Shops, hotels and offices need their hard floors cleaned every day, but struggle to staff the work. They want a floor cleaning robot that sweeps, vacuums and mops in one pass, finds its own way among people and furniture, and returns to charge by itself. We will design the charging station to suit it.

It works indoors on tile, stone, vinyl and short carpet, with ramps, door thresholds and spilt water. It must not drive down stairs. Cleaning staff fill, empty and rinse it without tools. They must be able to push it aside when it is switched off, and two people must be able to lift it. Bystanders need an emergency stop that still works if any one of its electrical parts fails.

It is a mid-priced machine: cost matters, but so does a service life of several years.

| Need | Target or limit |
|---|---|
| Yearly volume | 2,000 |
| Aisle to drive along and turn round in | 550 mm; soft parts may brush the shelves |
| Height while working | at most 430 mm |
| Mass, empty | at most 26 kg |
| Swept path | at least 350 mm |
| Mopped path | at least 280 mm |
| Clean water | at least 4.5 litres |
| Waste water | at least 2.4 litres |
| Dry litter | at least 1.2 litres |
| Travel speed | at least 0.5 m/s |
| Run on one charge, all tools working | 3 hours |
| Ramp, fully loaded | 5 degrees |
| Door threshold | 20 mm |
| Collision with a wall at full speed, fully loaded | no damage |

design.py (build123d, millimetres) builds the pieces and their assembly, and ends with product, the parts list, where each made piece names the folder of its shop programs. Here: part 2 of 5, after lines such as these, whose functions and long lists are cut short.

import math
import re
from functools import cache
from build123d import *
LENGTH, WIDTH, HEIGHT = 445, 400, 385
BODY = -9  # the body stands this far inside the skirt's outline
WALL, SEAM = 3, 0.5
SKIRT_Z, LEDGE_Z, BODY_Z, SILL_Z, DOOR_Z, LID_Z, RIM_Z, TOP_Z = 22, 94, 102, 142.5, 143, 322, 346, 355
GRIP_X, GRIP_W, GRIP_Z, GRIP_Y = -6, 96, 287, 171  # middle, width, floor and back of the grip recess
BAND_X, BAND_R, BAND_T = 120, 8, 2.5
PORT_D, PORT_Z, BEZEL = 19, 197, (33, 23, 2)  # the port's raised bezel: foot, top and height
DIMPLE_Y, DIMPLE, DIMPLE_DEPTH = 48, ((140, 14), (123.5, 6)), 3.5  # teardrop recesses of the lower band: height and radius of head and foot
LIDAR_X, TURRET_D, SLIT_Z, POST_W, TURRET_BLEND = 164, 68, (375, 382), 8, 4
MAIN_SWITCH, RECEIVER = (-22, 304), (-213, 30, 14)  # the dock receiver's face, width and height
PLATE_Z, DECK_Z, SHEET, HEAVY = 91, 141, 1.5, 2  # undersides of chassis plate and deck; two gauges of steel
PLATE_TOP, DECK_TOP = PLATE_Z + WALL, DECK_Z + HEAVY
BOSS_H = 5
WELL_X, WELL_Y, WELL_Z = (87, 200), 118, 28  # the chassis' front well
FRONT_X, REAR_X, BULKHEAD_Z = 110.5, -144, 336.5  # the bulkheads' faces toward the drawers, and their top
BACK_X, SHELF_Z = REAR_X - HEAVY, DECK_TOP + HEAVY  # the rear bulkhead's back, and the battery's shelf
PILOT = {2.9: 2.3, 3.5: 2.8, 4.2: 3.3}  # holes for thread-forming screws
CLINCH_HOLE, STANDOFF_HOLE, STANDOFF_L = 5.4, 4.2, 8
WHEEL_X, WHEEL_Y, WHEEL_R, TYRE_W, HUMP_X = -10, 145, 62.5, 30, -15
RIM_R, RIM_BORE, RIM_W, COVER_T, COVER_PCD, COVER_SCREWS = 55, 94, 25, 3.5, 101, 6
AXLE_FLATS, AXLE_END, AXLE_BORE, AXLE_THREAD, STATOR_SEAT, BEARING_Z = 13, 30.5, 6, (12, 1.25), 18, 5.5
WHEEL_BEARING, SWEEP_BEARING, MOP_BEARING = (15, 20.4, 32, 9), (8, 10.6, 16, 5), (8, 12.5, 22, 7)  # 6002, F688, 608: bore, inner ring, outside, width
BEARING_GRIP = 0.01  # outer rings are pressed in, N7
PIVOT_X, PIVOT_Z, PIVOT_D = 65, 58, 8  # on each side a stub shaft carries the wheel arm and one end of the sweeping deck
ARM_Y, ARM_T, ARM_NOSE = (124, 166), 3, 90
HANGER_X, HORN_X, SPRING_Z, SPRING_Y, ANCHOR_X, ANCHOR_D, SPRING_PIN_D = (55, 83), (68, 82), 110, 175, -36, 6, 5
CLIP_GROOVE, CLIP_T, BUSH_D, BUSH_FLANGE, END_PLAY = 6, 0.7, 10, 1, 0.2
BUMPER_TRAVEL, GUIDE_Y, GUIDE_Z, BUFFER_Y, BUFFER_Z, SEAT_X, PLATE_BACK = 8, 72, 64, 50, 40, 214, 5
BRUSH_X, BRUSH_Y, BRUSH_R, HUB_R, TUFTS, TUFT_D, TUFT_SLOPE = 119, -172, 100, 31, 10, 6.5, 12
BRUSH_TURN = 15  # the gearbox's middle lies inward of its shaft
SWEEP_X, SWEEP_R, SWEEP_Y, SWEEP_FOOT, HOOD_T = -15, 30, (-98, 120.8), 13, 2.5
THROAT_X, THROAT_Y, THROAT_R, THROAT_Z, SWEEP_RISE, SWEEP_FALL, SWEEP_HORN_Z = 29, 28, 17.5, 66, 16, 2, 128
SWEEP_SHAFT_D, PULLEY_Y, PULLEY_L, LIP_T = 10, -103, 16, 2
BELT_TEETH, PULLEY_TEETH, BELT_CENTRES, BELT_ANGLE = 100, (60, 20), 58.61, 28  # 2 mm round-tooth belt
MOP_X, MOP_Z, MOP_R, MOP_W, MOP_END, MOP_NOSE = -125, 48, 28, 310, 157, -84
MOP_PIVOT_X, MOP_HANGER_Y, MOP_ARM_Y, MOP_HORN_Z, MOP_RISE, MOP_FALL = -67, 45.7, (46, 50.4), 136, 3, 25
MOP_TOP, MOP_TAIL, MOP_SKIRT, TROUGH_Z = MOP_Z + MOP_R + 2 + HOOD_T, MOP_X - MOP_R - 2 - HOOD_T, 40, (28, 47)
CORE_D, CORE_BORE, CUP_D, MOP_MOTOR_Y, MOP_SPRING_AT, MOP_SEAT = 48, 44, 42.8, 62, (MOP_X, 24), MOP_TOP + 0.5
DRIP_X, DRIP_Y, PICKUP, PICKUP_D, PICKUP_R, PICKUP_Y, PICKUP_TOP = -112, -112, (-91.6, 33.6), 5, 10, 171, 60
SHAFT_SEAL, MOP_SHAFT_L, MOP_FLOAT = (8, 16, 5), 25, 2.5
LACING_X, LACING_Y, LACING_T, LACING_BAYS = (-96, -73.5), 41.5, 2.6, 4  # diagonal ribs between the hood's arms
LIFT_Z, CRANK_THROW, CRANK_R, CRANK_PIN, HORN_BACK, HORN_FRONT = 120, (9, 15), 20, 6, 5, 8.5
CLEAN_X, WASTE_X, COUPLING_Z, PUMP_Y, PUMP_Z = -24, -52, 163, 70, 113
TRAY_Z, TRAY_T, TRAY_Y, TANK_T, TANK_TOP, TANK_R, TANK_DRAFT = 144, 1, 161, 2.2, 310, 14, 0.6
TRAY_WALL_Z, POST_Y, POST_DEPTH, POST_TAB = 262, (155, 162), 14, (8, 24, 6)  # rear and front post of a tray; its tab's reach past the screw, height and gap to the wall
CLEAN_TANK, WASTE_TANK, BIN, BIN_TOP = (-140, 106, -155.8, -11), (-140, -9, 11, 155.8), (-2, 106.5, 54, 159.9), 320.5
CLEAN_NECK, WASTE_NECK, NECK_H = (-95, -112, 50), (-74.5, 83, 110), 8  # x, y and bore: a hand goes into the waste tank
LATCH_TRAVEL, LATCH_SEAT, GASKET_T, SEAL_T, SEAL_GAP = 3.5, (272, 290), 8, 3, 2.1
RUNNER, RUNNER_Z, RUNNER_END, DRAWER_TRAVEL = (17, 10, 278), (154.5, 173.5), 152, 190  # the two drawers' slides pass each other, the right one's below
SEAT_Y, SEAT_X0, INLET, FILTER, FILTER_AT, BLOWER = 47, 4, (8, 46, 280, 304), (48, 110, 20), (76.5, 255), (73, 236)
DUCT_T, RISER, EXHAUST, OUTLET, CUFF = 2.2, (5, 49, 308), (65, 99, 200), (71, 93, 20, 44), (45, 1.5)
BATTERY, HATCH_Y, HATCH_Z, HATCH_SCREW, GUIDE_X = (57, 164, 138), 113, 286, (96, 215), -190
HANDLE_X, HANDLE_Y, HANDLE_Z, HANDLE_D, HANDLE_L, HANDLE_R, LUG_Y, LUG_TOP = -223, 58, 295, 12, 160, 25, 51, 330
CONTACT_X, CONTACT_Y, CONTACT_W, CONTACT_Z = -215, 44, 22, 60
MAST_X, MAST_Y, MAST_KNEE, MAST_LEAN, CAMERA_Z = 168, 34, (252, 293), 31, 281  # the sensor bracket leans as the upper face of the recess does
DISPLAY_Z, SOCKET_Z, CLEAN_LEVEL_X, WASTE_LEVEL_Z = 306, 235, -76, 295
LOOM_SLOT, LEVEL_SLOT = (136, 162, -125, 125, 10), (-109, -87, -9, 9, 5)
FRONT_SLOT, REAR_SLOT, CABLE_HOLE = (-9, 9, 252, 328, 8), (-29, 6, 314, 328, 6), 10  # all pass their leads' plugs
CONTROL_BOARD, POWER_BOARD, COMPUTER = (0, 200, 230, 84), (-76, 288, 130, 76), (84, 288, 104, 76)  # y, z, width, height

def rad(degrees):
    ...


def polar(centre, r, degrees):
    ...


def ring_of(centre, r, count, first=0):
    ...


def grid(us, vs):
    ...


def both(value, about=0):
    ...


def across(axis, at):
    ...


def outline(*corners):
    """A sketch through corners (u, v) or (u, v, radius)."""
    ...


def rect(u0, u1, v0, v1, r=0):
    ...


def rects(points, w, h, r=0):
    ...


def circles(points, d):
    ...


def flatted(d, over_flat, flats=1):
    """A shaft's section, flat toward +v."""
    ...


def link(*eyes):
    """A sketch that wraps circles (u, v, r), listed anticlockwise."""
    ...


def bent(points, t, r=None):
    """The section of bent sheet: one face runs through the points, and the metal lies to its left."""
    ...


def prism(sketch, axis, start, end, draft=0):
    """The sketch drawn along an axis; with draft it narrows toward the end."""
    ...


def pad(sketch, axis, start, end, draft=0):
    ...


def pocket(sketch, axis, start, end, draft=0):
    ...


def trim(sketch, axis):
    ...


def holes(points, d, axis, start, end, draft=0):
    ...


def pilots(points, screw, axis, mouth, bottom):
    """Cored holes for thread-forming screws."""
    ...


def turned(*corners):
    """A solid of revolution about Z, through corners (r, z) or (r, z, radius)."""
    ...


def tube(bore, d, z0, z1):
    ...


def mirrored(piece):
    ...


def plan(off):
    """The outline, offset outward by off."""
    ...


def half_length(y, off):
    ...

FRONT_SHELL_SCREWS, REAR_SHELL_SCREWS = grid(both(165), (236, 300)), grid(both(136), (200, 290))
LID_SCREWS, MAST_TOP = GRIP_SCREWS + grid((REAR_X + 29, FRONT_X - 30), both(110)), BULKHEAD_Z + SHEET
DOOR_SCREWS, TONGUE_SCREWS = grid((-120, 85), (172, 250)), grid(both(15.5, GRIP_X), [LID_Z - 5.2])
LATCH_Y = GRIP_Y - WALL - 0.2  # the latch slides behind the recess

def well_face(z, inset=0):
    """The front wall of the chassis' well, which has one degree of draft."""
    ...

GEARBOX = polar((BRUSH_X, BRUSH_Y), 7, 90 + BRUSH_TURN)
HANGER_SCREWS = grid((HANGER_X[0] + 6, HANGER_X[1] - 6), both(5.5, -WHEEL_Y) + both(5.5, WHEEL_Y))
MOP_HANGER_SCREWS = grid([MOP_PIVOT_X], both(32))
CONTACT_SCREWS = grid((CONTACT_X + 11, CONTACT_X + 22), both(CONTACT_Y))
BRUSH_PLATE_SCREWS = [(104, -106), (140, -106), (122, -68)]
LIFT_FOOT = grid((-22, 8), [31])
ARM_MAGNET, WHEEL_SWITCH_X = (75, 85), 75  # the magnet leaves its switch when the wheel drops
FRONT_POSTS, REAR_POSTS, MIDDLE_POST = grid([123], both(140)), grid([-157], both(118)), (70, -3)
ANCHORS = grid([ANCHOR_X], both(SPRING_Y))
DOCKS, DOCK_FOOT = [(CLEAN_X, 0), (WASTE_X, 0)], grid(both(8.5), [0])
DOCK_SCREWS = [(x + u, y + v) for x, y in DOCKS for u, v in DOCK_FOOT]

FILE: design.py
FOOT_SCREWS, MAST_FOOT, MAST_HEAD = grid([123], both(50)), grid([MAST_X + 14], both(45)), grid([FRONT_X - 10], both(22))
SEAT_SCREWS, SEAT_TAB = grid([22], (198, 310)), (54, 62)
FRONT_TOP_SCREWS, REAR_TOP_SCREWS = (grid(both(y), [LID_Z - 7]) for y in (150, 132))  # driven in under the lid's rim
RUNNER_HOLES, CARRIER_HOLES = grid((27, 267), [0]), grid((12, 84), [0])  # from a slide's outer end
RUNNER_SCREWS = [(s * (RUNNER_END - along), z) for s, z in zip((-1, 1), RUNNER_Z) for along, _ in RUNNER_HOLES]
GUIDE_SIDE = BATTERY[1] / 2 + 0.5
GUIDE_SCREWS, LUG_SCREWS = grid(both(HATCH_SCREW[0]), both(26, HATCH_SCREW[1])), grid(both(40), (HANDLE_Z - 2, LUG_TOP - 7))
SOCKET_SCREWS = grid([0], both(23, SOCKET_Z))
MAST_NOSE, SEAT_OF_CAMERA = (MAST_X + (z - MAST_KNEE[0]) * math.tan(rad(MAST_LEAN)) for z in (MAST_KNEE[1], CAMERA_Z))
LIDAR_SCREWS = grid((LIDAR_X - 20, LIDAR_X - 4), both(14))
DISPLAY_SCREWS, SONAR_HOLE = grid(both(20), [DISPLAY_Z]), 16
LEAN = Pos(SEAT_OF_CAMERA, 0, CAMERA_Z) * Rot(0, 90 + MAST_LEAN, 0)  # the back of the camera's seat; z looks through the middle of the recess's upper face
CAMERA_SCREWS = grid([0], both(22.5))


def board_holes(board):
    """About the board's middle."""
    y, z, w, h = board
    return grid(both(w / 2 - 5) + (0,) * (w > 150), both(h / 2 - 5))


STANDOFFS = [(board[0] + u, board[1] + v) for board in (CONTROL_BOARD, POWER_BOARD, COMPUTER) for u, v in board_holes(board)]


@cache
def make_deck():
    with BuildPart() as deck:
        pad(plan(-14.5) & rect(-LENGTH, half_length(DIMPLE_Y + 14, BODY) - DIMPLE_DEPTH - BAND_T - 0.5, -WIDTH, WIDTH), "z", DECK_Z, DECK_TOP)
        for opening in (rect(*LOOM_SLOT), circles([(THROAT_X, THROAT_Y)], 2 * THROAT_R + 6), rect(EXHAUST[0] + 3, EXHAUST[1] - 3, 13, SEAT_Y - 3, 4),
                        circles(FRONT_POSTS + REAR_POSTS + [MIDDLE_POST], 4.8), circles(FOOT_SCREWS + MAST_FOOT, CLINCH_HOLE),
                        circles(ANCHORS, ANCHOR_D + 0.3), circles(DOCKS, 9), circles(DOCK_SCREWS, 3.4), rect(*LEVEL_SLOT),
                        rect(SEAT_TAB[0] - 0.2, SEAT_TAB[1] + 0.2, SEAT_Y - 0.1, SEAT_Y + SHEET + 0.1)):
            pocket(opening, "z", DECK_Z, DECK_TOP)
    return deck.part


def bulkhead_outline(half, flange):
    """Full width between the two bends only."""
    low, high = DECK_TOP + 2 * HEAVY + 2, BULKHEAD_Z - 2 * HEAVY - 2
    side = [(flange, DECK_Z), (flange, low), (half, low + half - flange, 3), (half, high - half + flange, 3), (flange, high), (flange, HEIGHT)]
    return outline(*side, *[(-u, *rest) for u, *rest in side[::-1]])


@cache
def make_front_bulkhead():
    back = FRONT_X + SHEET
    with BuildPart() as bulkhead:
        pad(bent([(FRONT_X - 19, BULKHEAD_Z - SHEET), (FRONT_X, BULKHEAD_Z - SHEET), (FRONT_X, DECK_TOP), (FRONT_X + 20, DECK_TOP)], SHEET), "y", -172, 172)
        trim(bulkhead_outline(172, 152), "x")
        for points, d in ((FRONT_SHELL_SCREWS, 4), (STANDOFFS, STANDOFF_HOLE), (SEAT_SCREWS, 4.5), (RUNNER_SCREWS, 3.4), (FRONT_TOP_SCREWS, CLINCH_HOLE)):
            holes(points, d, "x", FRONT_X, back)
        holes(FRONT_POSTS + FOOT_SCREWS, 4.8, "z", DECK_TOP, DECK_TOP + SHEET)
        pocket(rect(*FRONT_SLOT), "x", FRONT_X, back)
        holes(MAST_HEAD, CLINCH_HOLE, "z", BULKHEAD_Z - SHEET, BULKHEAD_Z)
    return bulkhead.part


@cache
def make_rear_bulkhead():
    back, flange = BACK_X, BULKHEAD_Z - HEAVY
    with BuildPart() as bulkhead:
        pad(bent([(back - 54, DECK_TOP), (REAR_X, DECK_TOP), (REAR_X, flange), (REAR_X + 19, flange)], HEAVY), "y", -148, 148)
        trim(bulkhead_outline(148, 135), "x")
        trim(outline((0, -WIDTH), (0, WIDTH), (back - 20, 150), (back - 20, 128), (back - 55, 84), (back - 55, -84), (back - 20, -128), (back - 20, -150)), "z")
        for points, d in ((REAR_SHELL_SCREWS + REAR_TOP_SCREWS, CLINCH_HOLE), (GUIDE_SCREWS + LUG_SCREWS, 4.5), (SOCKET_SCREWS, STANDOFF_HOLE), (RUNNER_SCREWS, 3.4)):
            holes(points, d, "x", back, REAR_X)
        pocket(rects([(0, SOCKET_Z)], 12.4, 32.4, 2), "x", back, REAR_X)
        holes(REAR_POSTS, 4.8, "z", DECK_TOP, SHELF_Z)
        pocket(rect(*REAR_SLOT), "x", back, REAR_X)
    return bulkhead.part


@cache
def make_top_plate():
    """It carries the lid, by which the robot is lifted. Its side flanges keep the drawers' latches, and its tabs are screwed to the bulkheads."""
    half, low, foot = LATCH_Y + 0.2 + SHEET, LID_Z + SEAM, FRONT_TOP_SCREWS[0][1] - 7
    front, rear = FRONT_X + 2 * SHEET, BACK_X - SHEET
    with BuildPart() as plate:
        pad(bent([(half, low), (half, MAST_TOP), (-half, MAST_TOP), (-half, low)], SHEET), "x", REAR_X + 28, FRONT_X - 8)
        pad(rect(REAR_X + 1, FRONT_X - 2, *both(half - 23), 3), "z", BULKHEAD_Z, MAST_TOP)
        for y, z in FRONT_TOP_SCREWS:
            pad(bent([(front, foot), (front, MAST_TOP), (FRONT_X - 20, MAST_TOP)], SHEET), "y", *both(10, y))
        for y, z in REAR_TOP_SCREWS:
            pad(bent([(REAR_X + 20, MAST_TOP), (rear, MAST_TOP), (rear, foot)], SHEET), "y", *both(10, y))
        pocket(rects(grid([-18], both(76)), 166, 108, 20) + rect(FRONT_X - 21, front, *both(MAST_Y + 2), 3), "z", BULKHEAD_Z, MAST_TOP)
        holes(LID_SCREWS, 4, "z", BULKHEAD_Z, MAST_TOP)
        holes(FRONT_TOP_SCREWS, 4.5, "x", front - SHEET, front)
        holes(REAR_TOP_SCREWS, 4.5, "x", rear, rear + SHEET)
    return plate.part


@cache
def make_battery_guide():
    back, (y, z) = BACK_X, HATCH_SCREW
    with BuildPart() as guide:
        pad(bent([(GUIDE_X, y + 9), (GUIDE_X, GUIDE_SIDE), (back, GUIDE_SIDE), (back, y + 9)], SHEET), "z", -50, 50)
        trim(outline((GUIDE_X, -14), (GUIDE_X + 5, -14), (back - 5, -50), (back, -50), (back, 50), (back - 5, 50), (GUIDE_X + 5, 14), (GUIDE_X, 14)), "y")
        holes([(y, 0)], CLINCH_HOLE, "x", GUIDE_X, GUIDE_X + SHEET)
        holes([(u, v - z) for u, v in GUIDE_SCREWS[2:]], CLINCH_HOLE, "x", back - SHEET, back)
    return guide.part


@cache
def make_handle_bracket():
    back = BACK_X
    with BuildPart() as bracket:
        pad(bent([(HANDLE_X - 8, -LUG_Y), (back, -LUG_Y), (back, LUG_Y), (HANDLE_X - 8, LUG_Y)], HEAVY), "z", HANDLE_Z - 8, LUG_TOP)
        trim(outline((HANDLE_X - 8, HANDLE_Z - 8, 7), (back, HANDLE_Z - 8), (back, LUG_TOP), (back - 8, LUG_TOP), (HANDLE_X + 22, HANDLE_Z + 8), (HANDLE_X - 8, HANDLE_Z + 8, 7)), "y")
        holes([(HANDLE_X, HANDLE_Z)], 5.2, "y", -LUG_Y, LUG_Y)
        holes(LUG_SCREWS, CLINCH_HOLE, "x", back - HEAVY, back)
        pocket(rect(MAIN_SWITCH[0] - 9, 8, LUG_TOP - 18, HEIGHT, 4), "x", back - HEAVY, back)  # clears the cables' slot
    return bracket.part


@cache
def make_handle():
    top, foot = 9, -HANDLE_L
    with BuildPart() as handle:
        with BuildLine(Plane.YZ):
            FilletPolyline((-HANDLE_Y, top), (-HANDLE_Y, foot), (HANDLE_Y, foot), (HANDLE_Y, top), radius=HANDLE_R)
        with BuildSketch(Plane.XY.offset(top)):
            with Locations((0, -HANDLE_Y)):
                Circle(HANDLE_D / 2)
                Circle(HANDLE_D / 2 - 1.5, mode=Mode.SUBTRACT)
        sweep()
        holes([(0, 0)], 5.2, "y", -WIDTH, WIDTH)
    return handle.part


@cache
def make_mast():
    with BuildPart() as mast:
        path = [(FRONT_X - 19, BULKHEAD_Z), (MAST_NOSE, BULKHEAD_Z), (MAST_NOSE, MAST_KNEE[1]), (MAST_X, MAST_KNEE[0]), (MAST_X, DECK_TOP), (MAST_X + 24, DECK_TOP)]
        pad(bent(path, SHEET), "y", -52, 52)
        side = [(52, DECK_Z), (52, DECK_TOP + 10), (MAST_Y, DECK_TOP + 50), (MAST_Y, HEIGHT)]
        trim(outline(*side, *[(-y, z) for y, z in side[::-1]]), "x")
        holes(MAST_FOOT, 4.5, "z", DECK_TOP, DECK_TOP + SHEET)
        for points, d in ((MAST_HEAD, 4.5), (LIDAR_SCREWS, 3.4), ([(LIDAR_X - 12, 0)], 12)):
            holes(points, d, "z", BULKHEAD_Z, MAST_TOP)
        holes(DISPLAY_SCREWS, 3.4, "x", MAST_NOSE, MAST_NOSE + SHEET)
        holes([(0, DISPLAY_Z)], 12, "x", MAST_NOSE, MAST_NOSE + SHEET)
        holes([(0, PORT_Z)], SONAR_HOLE, "x", MAST_X, MAST_X + SHEET)
        add(LEAN * prism(circles(CAMERA_SCREWS, 3.4), "z", 0, SHEET), mode=Mode.SUBTRACT)
    return mast.part


def hanger(x0, x1, pivot_x, half, screws):
    """A channel under the chassis whose cheeks carry a pivot shaft."""
    with BuildPart() as part:
        pad(bent([(half, PIVOT_Z - 10), (half, PLATE_Z), (-half, PLATE_Z), (-half, PIVOT_Z - 10)], HEAVY), "x", x0, x1)
        trim(outline((x0, PLATE_Z), (x0, PLATE_Z - 7), (pivot_x - 9, PIVOT_Z - 9, 8), (pivot_x + 9, PIVOT_Z - 9, 8), (x1, PLATE_Z - 7), (x1, PLATE_Z)), "y")
        holes([(pivot_x, PIVOT_Z)], PIVOT_D, "y", -half, half)
        holes(screws, 4.8, "z", PLATE_Z - HEAVY, PLATE_Z)
    return part.part


@cache
def make_wheel_hanger():
    half = ARM_Y[1] - ARM_T - BUSH_FLANGE - END_PLAY - WHEEL_Y
    return hanger(*HANGER_X, PIVOT_X, half, [(x, y - WHEEL_Y) for x, y in HANGER_SCREWS if y > 0])


@cache
def make_mop_hanger():
    return hanger(*both(10, MOP_PIVOT_X), MOP_PIVOT_X, MOP_HANGER_Y, MOP_HANGER_SCREWS)


BRUSH_MOTOR_SCREWS = ring_of(GEARBOX, 15.5, 6, BRUSH_TURN)[:4]


@cache
def make_brush_plate():
    a, b, c = BRUSH_PLATE_SCREWS
    with BuildPart() as plate:
        pad(link((*GEARBOX, 19), (*b, 6), (*c, 6), (*a, 6)), "z", WELL_Z - HEAVY, WELL_Z)
        for points, d in ((BRUSH_PLATE_SCREWS, 4), (BRUSH_MOTOR_SCREWS, 3.2), ([(BRUSH_X, BRUSH_Y)], 12.2)):
            holes(points, d, "z", WELL_Z - HEAVY, WELL_Z)
    return plate.part


@cache
def make_contact():
    with BuildPart() as contact:
        pad(bent([(CONTACT_X + 35, PLATE_Z), (CONTACT_X, PLATE_Z), (CONTACT_X, CONTACT_Z - 12)], 1), "y", *both(CONTACT_W / 2))
        holes([(x, 0) for x, y in CONTACT_SCREWS if y > 0], 4, "z", PLATE_Z - 1, PLATE_Z)
    return contact.part


# Wheels, whose pieces stand on the axis with z outward
RIM_Z0, COVER_Z = RIM_W / 2, RIM_W / 2 + COVER_T
CHEEK_Z = ARM_Y[1] - ARM_T - WHEEL_Y
COVER_HOLES = ring_of((0, 0), COVER_PCD / 2, COVER_SCREWS)
SPRING_PIN = (sum(HORN_X) / 2, SPRING_Z)
HOOK_X, WHEEL_WIRE = (ANCHOR_X - ANCHOR_D / 2, SPRING_PIN[0] + SPRING_PIN_D / 2), 1.8  # the spring's hooks bear on the far sides of anchor and pin
AXLE_PROFILE = [(WHEEL_BEARING[0] / 2 - 0.5, -BEARING_Z - WHEEL_BEARING[3]), (WHEEL_BEARING[0] / 2, 0.5 - BEARING_Z - WHEEL_BEARING[3]), (WHEEL_BEARING[0] / 2, -BEARING_Z),
                (STATOR_SEAT / 2, -BEARING_Z), (STATOR_SEAT / 2, BEARING_Z - 0.4), (STATOR_SEAT / 2 - 0.4, BEARING_Z), (WHEEL_BEARING[0] / 2, BEARING_Z),
                (WHEEL_BEARING[0] / 2, CHEEK_Z + 2), (WHEEL_BEARING[0] / 2 - 0.4, CHEEK_Z + 2.4), (5.1, CHEEK_Z + 2.4), (5.1, CHEEK_Z + 4.4),
                (AXLE_THREAD[0] / 2, CHEEK_Z + 4.4), (AXLE_THREAD[0] / 2, AXLE_END - 0.8), (AXLE_THREAD[0] / 2 - 0.8, AXLE_END)]
RIM_TAP, RIM_DRILL = 8, 10
RIM_SHOULDER = (RIM_BORE / 2 - 1.5, -10, -8)  # the magnet ring stops on it


@cache
def make_axle():
    with BuildPart() as axle:
        add(turned((0, AXLE_PROFILE[0][1]), *AXLE_PROFILE, (AXLE_BORE / 2, AXLE_END), (AXLE_BORE / 2, -3), (0, -4.8)))
        pocket(rects(grid([0], both(AXLE_FLATS / 2 + 2)), 20, 4), "z", CHEEK_Z - 1, AXLE_END)
        holes([(0, 0)], 5, "y", 0, STATOR_SEAT)  # the leads come out here
    return axle.part


@cache
def make_rim():
    r, (lip, low, high) = RIM_BORE / 2, RIM_SHOULDER
    with BuildPart() as rim:
        add(turned((r + 0.5, -RIM_Z0), (RIM_R - 0.5, -RIM_Z0), (RIM_R, 0.5 - RIM_Z0), (RIM_R, RIM_Z0 - 0.5), (RIM_R - 0.5, RIM_Z0), (r + 0.5, RIM_Z0),
                   (r, RIM_Z0 - 0.5), (r, high), (lip, high), (lip, low), (r, low), (r, 0.5 - RIM_Z0)))
        with Locations(*[Rot(turn, 0, 0) * Pos(x, y, RIM_Z0) for turn in (0, 180) for x, y in COVER_HOLES]):
            add(turned((0, 0), (1.5, 0), (1.5, -RIM_TAP), (1.25, -RIM_TAP), (1.25, -RIM_DRILL), (0, -RIM_DRILL - 0.75)), mode=Mode.SUBTRACT)
    return rim.part


@cache
def make_wheel_cover(stock=0):
    seat, lip, spigot = (WHEEL_BEARING[2] - BEARING_GRIP) / 2, BEARING_Z + WHEEL_BEARING[3], RIM_BORE / 2 - 0.02
    with BuildPart() as cover:
        add(turned((seat - 2, COVER_Z), (RIM_R - 0.2, COVER_Z), (RIM_R - 0.1, RIM_Z0 - stock), (spigot + stock, RIM_Z0 - stock), (spigot + 0.9 * stock, RIM_Z0 - 2),
                   (spigot - 3, RIM_Z0 - 2), (spigot - 3.2, RIM_Z0, 1), (seat + 3.2, RIM_Z0, 1), (seat + 3, BEARING_Z), (seat + 0.5 - 1.6 * stock, BEARING_Z),
                   (seat - stock, BEARING_Z + 0.5), (seat - 1.5 * stock, lip - stock), (seat - 2, lip - stock)))
        with PolarLocations(0, COVER_SCREWS):
            add(prism(rect(seat + 2, spigot - 2, -1.2, 1.2), "z", RIM_Z0, RIM_Z0 - 1.8, 2))  # ribs
        pocket(rects([(0, RIM_R)], 20, 0.8), "z", RIM_Z0 - 1, COVER_Z)  # the gate is trimmed on this flat
        with Locations(*COVER_HOLES):
            add(turned((0, RIM_Z0 - 1), (1.7, RIM_Z0 - 1), (1.7, COVER_Z - 1.8), (3.5, COVER_Z), (0, COVER_Z)), mode=Mode.SUBTRACT)
    return cover.part


@cache
def make_tyre():
    with BuildPart() as tyre:
        add(turned((RIM_R + 0.03, -TYRE_W / 2), (WHEEL_R - 1, -TYRE_W / 2, 3), (WHEEL_R, -3), (WHEEL_R, 3), (WHEEL_R - 1, TYRE_W / 2, 3), (RIM_R + 0.03, TYRE_W / 2)))
        for s in (1, -1):  # tread grooves, staggered
            holes(ring_of((0, 0), WHEEL_R, 24, 3.75 * s), 6, "z", s * TYRE_W / 2, s * 4, 1)
    return tyre.part


@cache
def make_left_arm():
    inner, outer = ARM_Y
    low, high = PIVOT_Z - 14, PIVOT_Z + 10
    with BuildPart() as arm:
        pad(bent([(PIVOT_X, inner), (ARM_NOSE, inner), (ARM_NOSE, outer), (PIVOT_X, outer)], ARM_T), "z", low, high)
        pad(circles([(PIVOT_X, PIVOT_Z - 1)], 22), "y", inner, inner + ARM_T)
        pad(link((WHEEL_X, WHEEL_R, 15), (PIVOT_X, PIVOT_Z, 14)), "y", outer - ARM_T, outer)
        pad(outline((WHEEL_X - 15, WHEEL_R), (WHEEL_X + 28, WHEEL_R), (WHEEL_X + 12, PLATE_Z, 3), (WHEEL_X - 15, PLATE_Z, 3)), "y", outer - ARM_T, outer)  # the chassis stands on this lug
        pad(outline((HORN_X[0] - 14, high), (HORN_X[1], high), (HORN_X[1], SPRING_Z + 7, 6), (HORN_X[0], SPRING_Z + 7, 6), (HORN_X[0], high + 16, 10)), "y", outer - ARM_T, outer)
        holes([(PIVOT_X, PIVOT_Z)], BUSH_D, "y", inner, outer)
        holes([SPRING_PIN], 5.2, "y", inner, outer)
        holes([ARM_MAGNET], 6.1, "y", inner, outer)
        pocket(Pos(WHEEL_X, WHEEL_R) * flatted(WHEEL_BEARING[0] + 0.15, AXLE_FLATS + 0.15, 2), "y", inner, outer)
    return arm.part


@cache
def make_right_arm():
    return mirrored(make_left_arm())


def pin_profile(clip):
    """Half a pivot shaft, from its middle: an E-clip's groove begins at clip."""
    r, groove = PIVOT_D / 2 - 0.025, CLIP_GROOVE / 2
    return [(r, clip), (groove, clip), (groove, clip + CLIP_T + 0.05), (r, clip + CLIP_T + 0.05), (r, clip + 2.5), (r - 0.5, clip + 3), (0, clip + 3)]


def pivot_pin(clip):
    half = pin_profile(clip)
    return turned(*[(r, -z) for r, z in half[::-1]], *half)


MOP_CLIP = MOP_ARM_Y[1] + END_PLAY
STUBS = (-ARM_Y[1] - END_PLAY, SWEEP_Y[0] + 1.6), (SWEEP_Y[1] - 1 - END_PLAY, ARM_Y[1] + END_PLAY)  # between their clips: the left one locates the sweeping deck, the right one lets it float
STUB_CLIPS = [(b - a) / 2 for a, b in STUBS]


@cache
def make_pivot_shaft():
    return pivot_pin(STUB_CLIPS[0])


@cache
def make_short_shaft():
    return pivot_pin(STUB_CLIPS[1])

@cache
def make_mop_pin():
    return pivot_pin(MOP_CLIP)


def coil(spring):
    return tube(spring["outer"] - 2 * spring["wire"], spring["outer"], 0, spring["fitted_length"])


BUMPER_SEAT = well_face(GUIDE_Z + 6)
WHEEL_SPRING = dict(wire=WHEEL_WIRE, outer=13, active_coils=36.25, free_length=88, fitted_length=HOOK_X[1] - HOOK_X[0] + WHEEL_WIRE, ends="hooks")  # the quarter coil crosses the hooks
BUMPER_SPRING = dict(wire=0.7, outer=12, active_coils=3.5, free_length=20, fitted_length=SEAT_X - BUMPER_SEAT, ends="closed")
MOP_SPRING = dict(wire=1.2, outer=14, active_coils=20, free_length=128, fitted_length=DECK_Z - MOP_SEAT, ends="closed")  # 20 N with the mop down
LATCH_SPRING = dict(wire=0.55, outer=5.5, active_coils=11, free_length=23, fitted_length=LATCH_SEAT[1] - LATCH_SEAT[0], ends="closed")


@cache
def make_wheel_spring():
    """Its length runs to the middle of the wire in each hook."""
    d, length, sides = WHEEL_SPRING["outer"], WHEEL_SPRING["fitted_length"], both(WHEEL_WIRE / 2)
    bore, eye = d - 2 * WHEEL_WIRE, (d - WHEEL_WIRE) / 2
    with BuildPart() as spring:
        add(tube(bore, d, bore, length - bore))
        for axis, z in (("y", eye), ("x", length - eye)):
            pad(circles([(0, z)], d) & rect(-d, d, 0, length), axis, *sides)
            holes([(0, z)], bore, axis, -d, d)
    return spring.part


@cache
def make_bumper_spring():
    return coil(BUMPER_SPRING)


@cache
def make_mop_spring():
    return coil(MOP_SPRING)


@cache
def make_latch_spring():
    return coil(LATCH_SPRING)


# Sweeping deck
ROLLER, HOOD_R = (SWEEP_X, SWEEP_R), SWEEP_R + 2 + HOOD_T
SWEEP_MOTOR = polar(ROLLER, BELT_CENTRES, BELT_ANGLE)
SWEEP_MOTOR_SCREWS = ring_of(SWEEP_MOTOR, 14, 4, BELT_ANGLE + 45)
SWEEP_LUGS = [(SWEEP_X - HOOD_R - 3, SWEEP_FOOT + 3.6), (SWEEP_X + HOOD_R + 3, SWEEP_FOOT + 3.6), polar(ROLLER, HOOD_R + 2.7, 75)]
SOLE_SCREWS = grid([SWEEP_X + HOOD_R + 3.3], (-72, -16, 72, 98))
LUG_L = 12
SHOULDERS, SWEEP_FLOAT = (SWEEP_Y[0] + 1.1, SWEEP_Y[1] - 1.1), 0.8  # inside the bearings' flanges; the idler's journal slides in its bearing
SWEEP_SHAFT = [(SWEEP_BEARING[0] / 2 - 0.5, PULLEY_Y - PULLEY_L), (SWEEP_BEARING[0] / 2, PULLEY_Y - PULLEY_L + 0.5), (SWEEP_BEARING[0] / 2, SHOULDERS[0]), (SWEEP_SHAFT_D / 2, SHOULDERS[0]),
               (SWEEP_SHAFT_D / 2, SHOULDERS[1] - SWEEP_FLOAT), (SWEEP_BEARING[0] / 2, SHOULDERS[1] - SWEEP_FLOAT), (SWEEP_BEARING[0] / 2, SHOULDERS[1] + 4.5), (SWEEP_BEARING[0] / 2 - 0.5, SHOULDERS[1] + 5)]


def sweep_form(inset):
    """The arch over the roller, the funnel ahead of it and the pipe that the hose fits on."""
    r, foot, more = HOOD_R - inset, SWEEP_FOOT - bool(inset), 5 * bool(inset)
    with BuildPart() as form:
        pad(circles([ROLLER], 2 * r), "y", SWEEP_Y[0] - more, SWEEP_Y[1] + more)
        trim(rect(-WIDTH, WIDTH, SWEEP_R, HEIGHT), "y")
        pad(outline((SWEEP_X - r - 0.3, foot), (SWEEP_X + r + 0.3, foot), (SWEEP_X + r, SWEEP_R), (SWEEP_X - r, SWEEP_R)), "y", SWEEP_Y[0] - more, SWEEP_Y[1] + more)
        funnel = outline((SWEEP_X + 10, THROAT_Y - 52 + 1.2 * inset), (THROAT_X + 21 - inset, THROAT_Y - 19 + 0.6 * inset, 12 - inset), (THROAT_X + 21 - inset, THROAT_Y + 19 - 0.6 * inset, 12 - inset), (SWEEP_X + 10, THROAT_Y + 52 - 1.2 * inset))
        pad(funnel, "z", foot, THROAT_Z - 14 - inset, 1)
        pad(circles([(THROAT_X, THROAT_Y)], 2 * (THROAT_R + 0.1 - 0.9 * inset)), "z", THROAT_Z - 18, THROAT_Z + bool(inset), 0.5)
    return form.part


def end_lugs(points, screw, ends, edge):
    """Bosses along y at both ends of a hood, filled down to its wall or edge."""
    r = screw + 0.1
    for end, way in zip(ends, (1, -1)):
        for x, z in points:
            foot = max(z - 2 * r, edge)
            pad(outline((x - r - 0.15, foot), (x + r + 0.15, foot), (x + r, z + r, r - 0.2), (x - r, z + r, r - 0.2)), "y", end, end + way * LUG_L)


def lug_pins(points, screw, end, way):
    return prism(circles(points, PILOT[screw] + 0.1), "y", end, end + way * LUG_L, 0.5)


@cache
def make_sweep_hood():
    with BuildPart() as hood:
        add(sweep_form(0))
        end_lugs(SWEEP_LUGS, 3.5, SWEEP_Y, SWEEP_FOOT)
        pad(circles(SOLE_SCREWS, 7.4), "z", SWEEP_FOOT, SWEEP_FOOT + 10, 0.6)
        add(sweep_form(HOOD_T), mode=Mode.SUBTRACT)
        pilots(SOLE_SCREWS, 3.5, "z", SWEEP_FOOT, SWEEP_FOOT + 10)
        add([lug_pins(SWEEP_LUGS, 3.5, end, way) for end, way in zip(SWEEP_Y, (1, -1))], mode=Mode.SUBTRACT)
    return hood.part


def side_plate(y, driven):
    rear, front, top = [(*lug, 5) for lug in SWEEP_LUGS]
    with BuildPart() as plate:
        pad(link(rear, front, (PIVOT_X, PIVOT_Z, 10), *[(*SWEEP_MOTOR, 19)] * driven, top, (*ROLLER, HOOD_R + 0.5)), "y", y, y + HEAVY)
        if driven:
            rear, front = both(HORN_BACK, PIVOT_X)
            pad(outline((rear - 10, PIVOT_Z + 8), (front, PIVOT_Z), (front, SWEEP_HORN_Z, 4), (rear, SWEEP_HORN_Z, 4), (rear, PIVOT_Z + 24, 10)), "y", y, y + HEAVY)
            holes([SWEEP_MOTOR], 17, "y", y, y + HEAVY)  # the motor shifts in its holes to tighten the belt
            holes(SWEEP_MOTOR_SCREWS, 4, "y", y, y + HEAVY)
        for points, d in ((SWEEP_LUGS, 4), ([ROLLER], SWEEP_BEARING[2] - BEARING_GRIP), ([(PIVOT_X, PIVOT_Z)], BUSH_D)):
            holes(points, d, "y", y, y + HEAVY)
    return plate.part


@cache
def make_drive_plate():
    return side_plate(SWEEP_Y[0] - HEAVY, True)


@cache
def make_idler_plate():
    return side_plate(SWEEP_Y[1], False)


@cache
def make_sweep_shaft():
    return turned((0, SWEEP_SHAFT[0][1]), *SWEEP_SHAFT, (0, SWEEP_SHAFT[-1][1]))


@cache
def make_sole():
    rear, front, nose = SWEEP_X + SWEEP_R - 3, SOLE_SCREWS[0][0] + 6, THROAT_X + 22
    y0, y1 = SWEEP_Y[0] + 0.5, SWEEP_Y[1] - 0.5
    with BuildPart() as sole:
        pad(outline((rear, y0), (front, y0, 3), (front, THROAT_Y - 36), (nose, THROAT_Y - 20, 10), (nose, THROAT_Y + 20, 10), (front, THROAT_Y + 36), (front, y1, 3), (rear, y1)), "z", SWEEP_FOOT - 1, SWEEP_FOOT)
        holes(SOLE_SCREWS, 4, "z", SWEEP_FOOT - 1, SWEEP_FOOT)
    return sole.part


LIP_AT = Pos(SWEEP_X - HOOD_R - 0.3, 0, SWEEP_FOOT) * Rot(0, 1, 0)


@cache
def make_lip():
    y0, y1, floor = SWEEP_Y[0] + 0.5, SWEEP_Y[1] - 0.5, 1 - SWEEP_FOOT
    with BuildPart() as lip:
        pad(outline((y0, floor), (y1, floor), (y1, -1), (y1 - LUG_L, -1), (y1 - LUG_L, 14), (y0 + LUG_L, 14), (y0 + LUG_L, -1), (y0, -1)), "x", -LIP_T, 0)
    return lip.part


RAMP, RAMP_T = ((SWEEP_X + SWEEP_R - 3, SWEEP_FOOT - 1), (SWEEP_X + 14, 1.8)), 1.5  # root and tip of its upper face, 1 from the brush


@cache
def make_ramp():
    """It trails ahead of the roller: litter lifts it and passes under, and the brush throws the litter up it into the throat."""
    (root, tip), front = RAMP, SOLE_SCREWS[0][0] + 5.5
    y0, y1 = SWEEP_Y[0] + RAMP_T + 0.3, SWEEP_Y[1] - RAMP_T - 0.3
    with BuildPart() as ramp:
        pad(outline(tip, (tip[0] + 0.1, tip[1] - 1.2), (tip[0] + 0.9, tip[1] - 1.2), (root[0] + 0.5, root[1] - RAMP_T), (front - 0.2, root[1] - RAMP_T), (front, root[1]), root), "y", y0, y1)
        pocket(rects([(x + 4, y) for x, y in SOLE_SCREWS], 16, 8, 3.9), "z", 0, SWEEP_FOOT)  # round the sole's screws
        pocket(rects(grid([tip[0]], [(y0 + y1) / 2 + 36 * k for k in range(-2, 3)]), 12, 6, 2), "z", 0, SWEEP_FOOT)  # let it lift piece by piece
    return ramp.part


@cache
def make_side_seal():
    with BuildPart() as seal:  # closes the sweeping deck's end down to 1 above the floor
        pad(outline((SWEEP_X - HOOD_R + 2.8, 1, 3), (RAMP[0][0] - 0.3, 1, 6), (RAMP[0][0] - 0.3, SWEEP_R - 10), (SWEEP_X - HOOD_R + 2.8, SWEEP_R - 10)), "y", 0, RAMP_T)
    return seal.part


def belt_cover_form(inset):
    face = SWEEP_Y[0] - HEAVY
    return prism(link((*ROLLER, 24.5 - inset), (*SWEEP_MOTOR, 19.5 - inset)), "y", face + bool(inset), PULLEY_Y - PULLEY_L - 3.5 + inset, 1)


@cache
def make_belt_cover():
    face = SWEEP_Y[0] - HEAVY
    with BuildPart() as cover:
        add(belt_cover_form(0))
        for lug in SWEEP_LUGS[1:]:
            pad(link((*polar(ROLLER, 18, BELT_ANGLE), 14), (*lug, 4.6)), "y", face, face - 2)
        add(belt_cover_form(2), mode=Mode.SUBTRACT)
        holes(SWEEP_LUGS[1:], 4, "y", face, face - 2)
    return cover.part


# Mop deck
MOP = (MOP_X, MOP_Z)
MOP_LUGS, TROUGH_SCREW, MOP_KNOB = [(MOP_TAIL - 3.6, MOP_SKIRT + 3.6), (DRIP_X + 2, MOP_TOP + 2.2)], (MOP_NOSE - 3.5, TROUGH_Z[1] - 3.7), (MOP_NOSE - 9.5, 66)
MOP_MOTOR_SCREWS = ring_of(MOP, 14, 4, 45)
DRIP_L, BARB_Z, PEG_D, TROUGH_END = MOP_END - LUG_L - 2, MOP_TOP + 14, 3.6, MOP_END - 0.5
SCRAPER_X, TROUGH_BORE = MOP_X + MOP_R - 1.5, (MOP_NOSE - 11.6, MOP_NOSE - 1.6, TROUGH_Z[0] + 1.6, TROUGH_Z[1] - 7.4)
TROUGH = [(MOP_NOSE - 11, TROUGH_Z[0]), (MOP_NOSE - 1.5, TROUGH_Z[0]), (MOP_NOSE, TROUGH_Z[0] + 1.5), (MOP_NOSE, TROUGH_Z[1]), (SCRAPER_X, TROUGH_Z[1]),
          (SCRAPER_X, TROUGH_Z[1] - 1.6), (MOP_NOSE - 7, TROUGH_Z[1] - 1.6), (MOP_NOSE - 7, TROUGH_BORE[3]), *[(TROUGH_BORE[u], TROUGH_BORE[v]) for u, v in ((1, 3), (1, 2), (0, 2), (0, 3))],
          (MOP_NOSE - 14.1, TROUGH_Z[1] - 7), (MOP_NOSE - 14.1, TROUGH_Z[1] - 8), (MOP_NOSE - 13.2, TROUGH_Z[1] - 9), (MOP_NOSE - 13.2, TROUGH_Z[0] + 2)]
MOP_BEARING_Y, PLUG_LEAD, STOPPER_T, OUTLET_L, CUP_FLOOR = 2 - MOP_W / 2, 0.8, 3, 10, MOP_MOTOR_Y - 3.5


def mop_form(inset):
    foot, end = MOP_SKIRT - bool(inset), MOP_END + 5 * bool(inset)
    return prism(outline((MOP_TAIL - 0.5 + inset, foot), (MOP_NOSE - inset, foot), (MOP_NOSE - 0.7 - inset, MOP_TOP - inset, 20 - inset), (MOP_TAIL + 0.2 + inset, MOP_TOP - inset, 32 - inset)), "y", -end, end)


def mop_arm(side):
    """Drafted both ways from the pivot's height. The right one carries the horn."""
    x, (inner, outer) = MOP_PIVOT_X, MOP_ARM_Y
    horn = [(x + HORN_FRONT, PLATE_TOP + BOSS_H), (x + HORN_BACK, MOP_HORN_Z, 4), (x - HORN_BACK + 0.1, MOP_HORN_Z, 4), (x - HORN_BACK - 0.35, MOP_TOP, 6)]
    profile = outline((MOP_NOSE - 8, PIVOT_Z - 9), (x + 8.8, PIVOT_Z - 9, 8), (x + 9, PIVOT_Z), *(horn if side < 0 else [(x + 8, PIVOT_Z + 9, 8)]), (MOP_NOSE - 18, MOP_TOP - 1))
    section = outline((side * (inner + 0.2), PIVOT_Z - 10), (side * inner, PIVOT_Z), (side * (inner + 0.7), MOP_HORN_Z), (side * (outer - 0.7), MOP_HORN_Z), (side * outer, PIVOT_Z), (side * (outer - 0.2), PIVOT_Z - 10))
    return prism(profile, "y", -MOP_END, MOP_END) & prism(section, "x", MOP_TAIL, 0)


def mop_lacing():
    """The crank lifts one arm only: these ribs keep the hood from twisting, so that both ends of the roller rise."""
    knots = [(LACING_X[k % 2], LACING_Y * (2 * k / LACING_BAYS - 1)) for k in range(LACING_BAYS + 1)]
    frame = [knots[0], *grid(LACING_X[1:], both(LACING_Y)), knots[-1]]
    ribs = [link((*a, LACING_T / 2), (*b, LACING_T / 2)) for run in (knots, frame) for a, b in zip(run, run[1:])]
    return [prism(rib, "z", TROUGH_Z[1], MOP_TOP - 1, 0.5) for rib in ribs]


def mop_pins(way):
    """Left, pilots for the motor cap's screws. Right, sockets for the idler cap's pegs and for the insert of its knob."""
    if way < 0:
        return lug_pins(MOP_LUGS, 2.9, MOP_END, way)
    coring = MOP_KNOB[0] - 1.8, MOP_KNOB[1] + 7.3
    return prism(circles(MOP_LUGS + [coring], PEG_D + 0.2), "y", -MOP_END, 10 - MOP_END, 0.5) + prism(circles([MOP_KNOB], 5), "y", -MOP_END, 10 - MOP_END)


@cache
def make_mop_hood(drilled=True):
    with BuildPart() as hood:
        add([mop_form(0), mop_arm(-1), mop_arm(1)])
        for rib in mop_lacing():
            add(rib)
        end_lugs(MOP_LUGS, 3.5, both(MOP_END), MOP_SKIRT)
        pad(rects([(DRIP_X, 0)], 4.8, 2 * DRIP_L - 4.2, 2), "z", MOP_TOP, MOP_TOP + 0.8, 2)  # locates the drip bar
        pad(circles([MOP_SPRING_AT], 15), "z", MOP_TOP - 2, MOP_SEAT, 1)  # the spring's seat
        for rib in ((11, 1.6), (1.6, 11)):
            pad(rects([MOP_SPRING_AT], *rib), "z", MOP_SEAT, MOP_SEAT + 5, 2)
        add(mop_form(HOOD_T), mode=Mode.SUBTRACT)
        pocket(rect(MOP_X, 0, 0, TROUGH_Z[1]), "y", -WIDTH, WIDTH)
        x, z = MOP_KNOB
        lug = prism(outline((x - 5.2, z - 5.2, 5), (MOP_NOSE, z - 5.2), (MOP_NOSE, MOP_TOP), (x - 5.5, MOP_TOP)), "y", -MOP_END, 0) & mop_form(1)  # for the knob
        add(lug & prism(rect(MOP_X, 0, -WIDTH, LUG_L - MOP_END + 0.3), "z", MOP_TOP, MOP_SKIRT, 1))
        holes(grid([DRIP_X], range(-135, 136, 30)), 1, "z", MOP_TOP - HOOD_T - 1, MOP_TOP + 1)  # drip holes
        add([mop_pins(1), mop_pins(-1)], mode=Mode.SUBTRACT)
        if drilled:
            holes([(MOP_PIVOT_X, PIVOT_Z)], PIVOT_D + 0.1, "y", -MOP_END, MOP_END)
    return hood.part


@cache
def make_drip_bar():
    with BuildPart() as bar:
        pad(rects([(DRIP_X, 0)], 9, 2 * DRIP_L, 4), "z", MOP_TOP, MOP_TOP + 4.6, 1)
        with Locations((DRIP_X, DRIP_Y)):
            add(turned((0, MOP_TOP + 4), (2.6, MOP_TOP + 4), (2.4, BARB_Z - 3), (2, BARB_Z), (0, BARB_Z)))  # for a 4 mm hose
        pocket(rects([(DRIP_X, 0)], 5, 2 * DRIP_L - 4, 2), "z", MOP_TOP, MOP_TOP + 2.8, 1)
        holes([(DRIP_X, DRIP_Y)], 2.4, "z", MOP_TOP, BARB_Z, 0.5)
    return bar.part


@cache
def make_trough():
    """It is screwed to the idler cap and comes out with the roller, to be rinsed. Its far end hangs on the motor cap's peg."""
    with BuildPart() as trough:
        pad(outline(*TROUGH), "y", -MOP_END, TROUGH_END)
        holes([TROUGH_SCREW], PILOT[2.9], "y", -MOP_END, LUG_L - MOP_END)
        holes([TROUGH_SCREW], PEG_D + 0.1, "y", TROUGH_END, TROUGH_END - LUG_L)
    return trough.part


@cache
def make_trough_stopper():
    with BuildPart() as stopper:
        pad(rect(*TROUGH_BORE), "y", 0, STOPPER_T)
    return stopper.part


@cache
def make_outlet_stopper():
    """It holds the strainer, and seals round the pickup tube as the trough slides home."""
    x0, x1, z0, z1 = TROUGH_BORE
    with BuildPart() as stopper:
        pad(rect(x0 - 0.2, x1 + 0.2, z0 - 0.2, z1 + 0.2), "y", 0, -OUTLET_L, 0.5)
        holes([PICKUP], PICKUP_D - 0.4, "y", 0, -OUTLET_L)
        holes([PICKUP], PICKUP_D + 1, "y", 0, -1.2, 30)
    return stopper.part


@cache
def make_pickup():
    x, z = PICKUP
    with BuildPart() as pickup:
        with BuildLine(Plane.YZ.offset(x)):
            FilletPolyline((MOP_END - 6, z), (PICKUP_Y, z), (PICKUP_Y, PICKUP_TOP), radius=PICKUP_R)
        with BuildSketch(across("y", MOP_END - 6)):
            with Locations(PICKUP):
                Circle(PICKUP_D / 2)
                Circle(PICKUP_D / 2 - 0.5, mode=Mode.SUBTRACT)
        sweep()
    return pickup.part


def cap_plate(side):
    tail, top = MOP_LUGS
    eyes = [(*tail, 4), (MOP_X, MOP_Z - 2, 22), (MOP_NOSE - 2, TROUGH_Z[0] + 1, 2), (MOP_NOSE - 20, MOP_TOP - 20, 20), (*top, 4), (*MOP, MOP_TOP - MOP_Z)]
    pad(link(*eyes), "y", side * MOP_END, side * (MOP_END + HOOD_T))


@cache
def make_motor_cap():
    """Its cup leads the motor's heat out of the roller. A lip seal in its nose keeps the water from the gearbox."""
    face, (bore, seal, width) = MOP_END + HOOD_T, SHAFT_SEAL
    with BuildPart() as cap:
        cap_plate(1)
        pad(circles([MOP], CUP_D), "y", MOP_END, CUP_FLOOR, 0.8)
        pad(circles([MOP], seal + 5), "y", CUP_FLOOR, MOP_MOTOR_Y - 2.5 - width, 2)
        pad(circles([TROUGH_SCREW], PEG_D), "y", MOP_END, MOP_END - 8, 4)
        pad(circles([PICKUP], PICKUP_D + 4), "y", face, PICKUP_Y - PICKUP_R, 3)
        holes([MOP], 38.9, "y", face, MOP_MOTOR_Y, 0.8)
        holes([MOP], 22.2, "y", MOP_MOTOR_Y, MOP_MOTOR_Y - 2.5, 1)
        holes([MOP], seal - 0.1, "y", MOP_MOTOR_Y - 2.5 - width, MOP_MOTOR_Y)
        holes(MOP_MOTOR_SCREWS, 3.3, "y", MOP_MOTOR_Y, CUP_FLOOR, 1)
        holes(MOP_LUGS, 3.3, "y", face, MOP_END, 1)
        holes([PICKUP], PICKUP_D + 0.2, "y", PICKUP_Y - PICKUP_R, MOP_END, 1)
    return cap.part


@cache
def make_idler_cap():
    with BuildPart() as cap:
        cap_plate(-1)
        pad(circles(MOP_LUGS, PEG_D), "y", -MOP_END, 6 - MOP_END, 2)
        x0, x1, z0, z1 = TROUGH_BORE
        pad(rect(x0 + 0.1, x1 - 0.1, z0 + 0.1, z1 - 0.1, 1), "y", -MOP_END, STOPPER_T - MOP_END, 1)  # keys the trough
        pocket(rect(x0 + 2, x1 - 2, z0 + 2, z1 - 2, 1), "y", STOPPER_T - MOP_END, -MOP_END, 1)
        holes([MOP_KNOB], 4.5, "y", -MOP_END, -MOP_END - HOOD_T)
        holes([TROUGH_SCREW], 3.2, "y", -MOP_END, -MOP_END - HOOD_T)
        pad(circles([MOP], MOP_BEARING[1]), "y", -MOP_END, MOP_BEARING_Y, 1)
        pad(circles([MOP], 13), "y", -MOP_END - HOOD_T, -MOP_END - HOOD_T - 4, 1)
        holes([MOP], MOP_BEARING[0] + 0.16, "y", MOP_BEARING_Y, -MOP_END - HOOD_T - 2, 0.5)
    return cap.part


@cache
def make_mop_core():
    return tube(CORE_BORE, CORE_D, -MOP_W / 2, MOP_W / 2)


def plug_ring(length):
    r, draft = CORE_BORE / 2 - 0.1, 0.01 * length  # the glue fills what the drawn tube leaves
    return turned((r - 2.4, 0), (r - 0.5, 0), (r, PLUG_LEAD), (r - draft, length - PLUG_LEAD), (r - 0.6, length), (r - 2.2, length))


@cache
def make_drive_plug():
    with BuildPart() as plug:
        add(plug_ring(16))
        add(turned((0, 0), (CORE_BORE / 2 - 1, 0), (CORE_BORE / 2 - 1, 2), (6.6, 2), (6.4, 16), (0, 16)))
        with PolarLocations(0, 4, 45):
            add(prism(rect(5.5, CORE_BORE / 2 - 1.5, -0.9, 0.9), "z", 2, 13, 0.6))
        pocket(flatted(8.3, 7.3), "z", 16, 2, 0.5)  # D bore for the 8 mm motor shaft
        holes([(0, 0)], 10.4, "z", 16, 14.5, 40)  # finds the shaft as the roller slides home
    return plug.part


@cache
def make_idler_plug():
    seat, top = MOP_BEARING[2] / 2 + 0.015, 2 + MOP_BEARING[3]
    with BuildPart() as plug:
        add(plug_ring(top + 2))
        add(turned((seat + 0.5, 0), (CORE_BORE / 2 - 1, 0), (CORE_BORE / 2 - 1, 2), (seat + 2.4, 2), (seat + 2.2, top + 2), (seat - 2, top + 2), (seat - 2, top), (seat, top), (seat + 0.08, 0.5)))
    return plug.part


# Lifts, whose pieces stand on the gearbox's face with z along its shaft and y up
LIFT_MOTOR_SCREWS, CRANK_Z = grid((-25, 8), both(9)), (4.2, 14.2)
CRANK_HOLES, CRANK_SEAT, CRANK_BORE, CRANK_MAGNET, CRANK_SCREW = [(-CRANK_THROW[0], 0), (CRANK_THROW[1], 0)], CRANK_PIN - 0.03, 6.02, (0, -12), (0, sum(CRANK_Z) / 2)


@cache
def make_lift_bracket():
    foot = PLATE_TOP + BOSS_H - LIFT_Z
    with BuildPart() as bracket:
        pad(bent([(17, HEAVY), (foot, HEAVY), (foot, -37)], HEAVY), "x", -32, 15)
        holes([(0, 0)], 10.2, "z", 0, HEAVY)
        holes(LIFT_MOTOR_SCREWS, 3.4, "z", 0, HEAVY)
        holes([(u, -v) for u, v in LIFT_FOOT], 4, "y", foot, foot + HEAVY)
    return bracket.part


@cache
def make_crank():
    """One disc serves both lifts: the pin goes in either hole."""
    with BuildPart() as crank:
        pad(circles([(0, 0)], 2 * CRANK_R), "z", *CRANK_Z)
        holes([(0, 0)], CRANK_BORE, "z", *CRANK_Z)  # for the 6 mm motor shaft
        holes([CRANK_SCREW], 5, "y", 0, CRANK_R)  # M5, onto the shaft's flat
        holes(CRANK_HOLES, CRANK_SEAT, "z", *CRANK_Z)
        holes([CRANK_MAGNET], 6.1, "z", *CRANK_Z)
    return crank.part


# Drawers and air path
TRAY_TOP, TRAY_X = TRAY_Z + TRAY_T, (REAR_X + RUNNER[1], FRONT_X - RUNNER[1])
STEP_X, STEP_Z = (TRAY_X[0] + 3.3, TRAY_X[1] - 3.3), RUNNER_Z[1] + RUNNER[0] / 2 + 2  # tanks and bin are stepped in, to pass the slides
CLEAN_PEGS, WASTE_PEGS, BIN_PEGS = grid(both(40, CLEAN_X), [-84]), grid(both(30, WASTE_X), [84]), grid([BIN[0] - 2.2], (64, 104))
DUCT_SCREWS, BLOWER_HOLES, BIN_SWITCH = [(57, 160), (60, 294)], grid(both(13), both(22.5)), (57, 183)
BLOWER_SCREWS = [(BLOWER[0] + u, BLOWER[1] + v) for u, v in BLOWER_HOLES]
BIN_Y, VALVE_HOLE, HOOK_Z, HOOK_L = BIN[2] + WALL, 14.5, 265, 12
VALVE_Y = WASTE_TANK[2] + (TANK_TOP - COUPLING_Z) * math.tan(rad(TANK_DRAFT))  # the tanks' walls at the valves
VALVE_FLANGE = VALVE_Y - 1.6  # it squeezes its washer of 2 against the wall's outside


def turn_up(axis, edge, inward, top, start, end):
    """A flange of a tray along an axis, with its outer face at edge."""
    path = [(edge, top), (edge, TRAY_Z), (edge + 5 * inward, TRAY_Z)]
    pad(bent(path[::inward], TRAY_T), axis, start, end)


def tray_post(side, edge, inward, flange_top, near, screw_x):
    """A side flange runs on into a post, whose tab takes an upper screw of the door: it ties the latch to the slides."""
    (reach, high, gap), root, foot = POST_TAB, TRAY_Y + TRAY_T, TRAY_Z + 5
    end, low, far, lap = screw_x + inward * reach, TRAY_WALL_Z - high, near + POST_DEPTH, TRAY_Y - 12
    pocket(rect(end + inward * gap, edge - inward * gap, low - gap, HEIGHT, 3), "y", side * TRAY_Y, side * (TRAY_Y - TRAY_T))
    shoulder = [(root, low - 3, 1), (near, low - 3, 2)] if near < root else []
    corners = [(lap, foot), (far, foot, 2), (far, TRAY_WALL_Z, 2), (root, TRAY_WALL_Z), *shoulder, (near, flange_top, 3), (lap, flange_top)]
    pad(outline(*[(side * y, *rest) for y, *rest in corners]), "x", edge, edge + inward * TRAY_T)
    path = [(edge, side * (root + 1)), (edge, side * (TRAY_Y - TRAY_T)), (end, side * (TRAY_Y - TRAY_T))]
    pad(bent(path[::side * inward], TRAY_T), "z", low, TRAY_WALL_Z)


def tray(side, bays, pegs):
    """Drawn for either side. Each bay is (from x, to x, its lip's distance from the middle)."""
    (x0, x1), bend, out = TRAY_X, 2 * TRAY_T, side * TRAY_Y
    with BuildPart() as part:
        for a, b, lip in bays:
            pad(rect(max(a, x0 + bend), min(b, x1 - bend), side * (lip + bend), out - side * bend), "z", TRAY_Z, TRAY_TOP)
            turn_up("x", side * lip, side, TRAY_Z + 8, a + 12, b - 12)
        runner_z = RUNNER_Z[side > 0]
        turn_up("y", x0, 1, runner_z + 9, side * (bays[0][2] + 6), out - side * 6)
        turn_up("y", x1, -1, runner_z + 9, side * (bays[-1][2] + 6), out - side * 6)
        holes([(side * (RUNNER_END - along), runner_z) for along, _ in CARRIER_HOLES], 3.4, "x", x0, x1)  # for the slides
        turn_up("x", out, -side, TRAY_WALL_Z, x0 + 6, x1 - 6)
        pad(outline((GRIP_X - 40, TRAY_WALL_Z), (GRIP_X + 40, TRAY_WALL_Z), (GRIP_X + 22, LID_Z - 1, 5), (GRIP_X - 22, LID_Z - 1, 5)), "y", out, out - side * TRAY_T)  # backs the latch
        for edge, inward, near, (screw_x, _) in zip(TRAY_X, (1, -1), POST_Y, DOOR_SCREWS[1::2]):
            tray_post(side, edge, inward, runner_z + 9, near, screw_x)
        holes(DOOR_SCREWS, 4, "y", out, out - side * TRAY_T)
        holes(TONGUE_SCREWS, 3.4, "y", out, out - side * TRAY_T)
        holes(pegs, STANDOFF_HOLE, "z", TRAY_Z, TRAY_TOP)
    return part.part


@cache
def make_right_tray():
    return tray(-1, [(*TRAY_X, 10.5)], CLEAN_PEGS)


@cache
def make_left_tray():
    return tray(1, [(TRAY_X[0], WASTE_TANK[1] + 1, 10.5), (WASTE_TANK[1] + 1, TRAY_X[1], BIN[2] - 2)], WASTE_PEGS + BIN_PEGS)


def tank_plan(tank, inset):
    x0, x1, y0, y1 = tank
    return rect(x0 + inset, x1 - inset, y0 + inset, y1 - inset, TANK_R - inset)


def steps(inset):
    """The corners of the step over the slides, from the floor up: rear, then front."""
    return [[(x + way * (inset + 0.5), TRAY_TOP + inset), (x + way * inset, STEP_Z + 0.6 * inset), (x + way * (inset - 12), STEP_Z + 6 + 0.6 * inset)] for x, way in zip(STEP_X, (1, -1))]


def tank_form(tank, inset):
    rear, front = steps(inset)
    stepped = prism(outline(*front, (front[-1][0], HEIGHT), (rear[-1][0], HEIGHT), *rear[::-1]), "y", -WIDTH, WIDTH)
    return prism(tank_plan(tank, inset), "z", TANK_TOP + bool(inset), TRAY_Z, TANK_DRAFT) & stepped


def tub(tank, x, pegs, drilled):
    with BuildPart() as part:
        add(tank_form(tank, 0))
        pad(tank_plan(tank, -1.5), "z", TANK_TOP - 2, TANK_TOP)  # the lid is welded on this rim
        add(tank_form(tank, TANK_T), mode=Mode.SUBTRACT)
        pad(circles(pegs, 9.4), "z", TRAY_TOP, TRAY_TOP + STANDOFF_L + TANK_T, 1)  # blind sockets for the tray's pegs
        holes(pegs, STANDOFF_HOLE + 0.8, "z", TRAY_TOP, TRAY_TOP + STANDOFF_L, 1)
        if drilled:
            holes([(x, COUPLING_Z)], VALVE_HOLE, "y", -20, 20)
    return part.part


def tank_lid(tank, neck):
    with BuildPart() as lid:
        pad(tank_plan(tank, -1.5), "z", TANK_TOP, TANK_TOP + TANK_T)
        pad(tank_plan(tank, TANK_T + 0.2) - tank_plan(tank, TANK_T + 1.8), "z", TANK_TOP, TANK_TOP - 3)
        pad(circles([neck[:2]], neck[2] + 2 * TANK_T), "z", TANK_TOP, TANK_TOP + NECK_H, 1)
        holes([neck[:2]], neck[2], "z", TANK_TOP + NECK_H, TANK_TOP, 0.5)
    return lid.part


@cache
def make_clean_tank(drilled=True):
    return tub(CLEAN_TANK, CLEAN_X, CLEAN_PEGS, drilled)


@cache
def make_waste_tank(drilled=True):
    return tub(WASTE_TANK, WASTE_X, WASTE_PEGS, drilled)


@cache
def make_clean_lid():
    return tank_lid(CLEAN_TANK, CLEAN_NECK)


@cache
def make_waste_lid():
    return tank_lid(WASTE_TANK, WASTE_NECK)


def bung(neck):
    r = neck[2] / 2
    with BuildPart() as cap:
        add(turned((0.8, 0), (r - 2, 0), (r - 1.8, -8), (r - 0.6, -8), (r + 0.18, -6.5), (r + 0.25, 0), (r + 6, 0), (r + 6, 2), (0.8, 2)))  # with a vent
    return cap.part


@cache
def make_tank_cap():
    return bung(CLEAN_NECK)


@cache
def make_waste_cap():
    return bung(WASTE_NECK)


def bin_plan(inset):
    with BuildSketch() as sketch:
        add(outline((BIN[0], TRAY_TOP, 8), (STEP_X[1], TRAY_TOP, 8), (STEP_X[1], STEP_Z, 3), (BIN[1], STEP_Z + 6, 8), (BIN[1], BIN_TOP, 8), (BIN[0], BIN_TOP, 8)))
        if inset:
            offset(amount=-inset)
    return sketch.sketch


def bin_form(inset):
    """Its back bears on the tray. A groove and a stepped corner pass the door's screws."""
    ways = rects([(DOOR_SCREWS[-1][0], 0)], 11 + 2 * inset, 2 * HEIGHT) + rect(BIN[0] - 9, TONGUE_SCREWS[-1][0] + 5.5 + inset, -HEIGHT, HEIGHT)
    groove = prism(ways, "y", BIN[3], BIN[3] - 3.4 - inset, 5)
    return prism(bin_plan(inset), "y", BIN_Y, BIN[3] - inset, TANK_DRAFT) - groove


@cache
def make_bin():
    with BuildPart() as part:
        add(bin_form(0))
        for x in (BIN[0] + 14, STEP_X[1] - 20):  # skids
            pad(rects([(x, TRAY_TOP + 1.5)], 2.6, 3), "y", BIN_Y, BIN[3] - 6)
        pad(rects(grid(BIN[:2], [HOOK_Z]), 2, 10), "y", BIN_Y, BIN_Y + HOOK_L, 0.6)  # the lid's hooks catch behind these
        pad(rect(STEP_X[1] - 2, TRAY_X[1] - TRAY_T - 0.4, STEP_Z - 6, STEP_Z - 3), "y", BIN_Y, BIN_PEGS[1][1] + 6, 0.55)  # keeps it against the tray's pegs
        add(bin_form(TANK_T), mode=Mode.SUBTRACT)
    return part.part


def hook_windows():
    """Through these the mould reaches each barb's catch."""
    return [prism(rect(x - way * 0.1, x + way * 1.45, *both(4.2, HOOK_Z)), "y", BIN[2], BIN_Y + HOOK_L + 0.2, 0.6) for x, way in zip(BIN[:2], (-1, 1))]
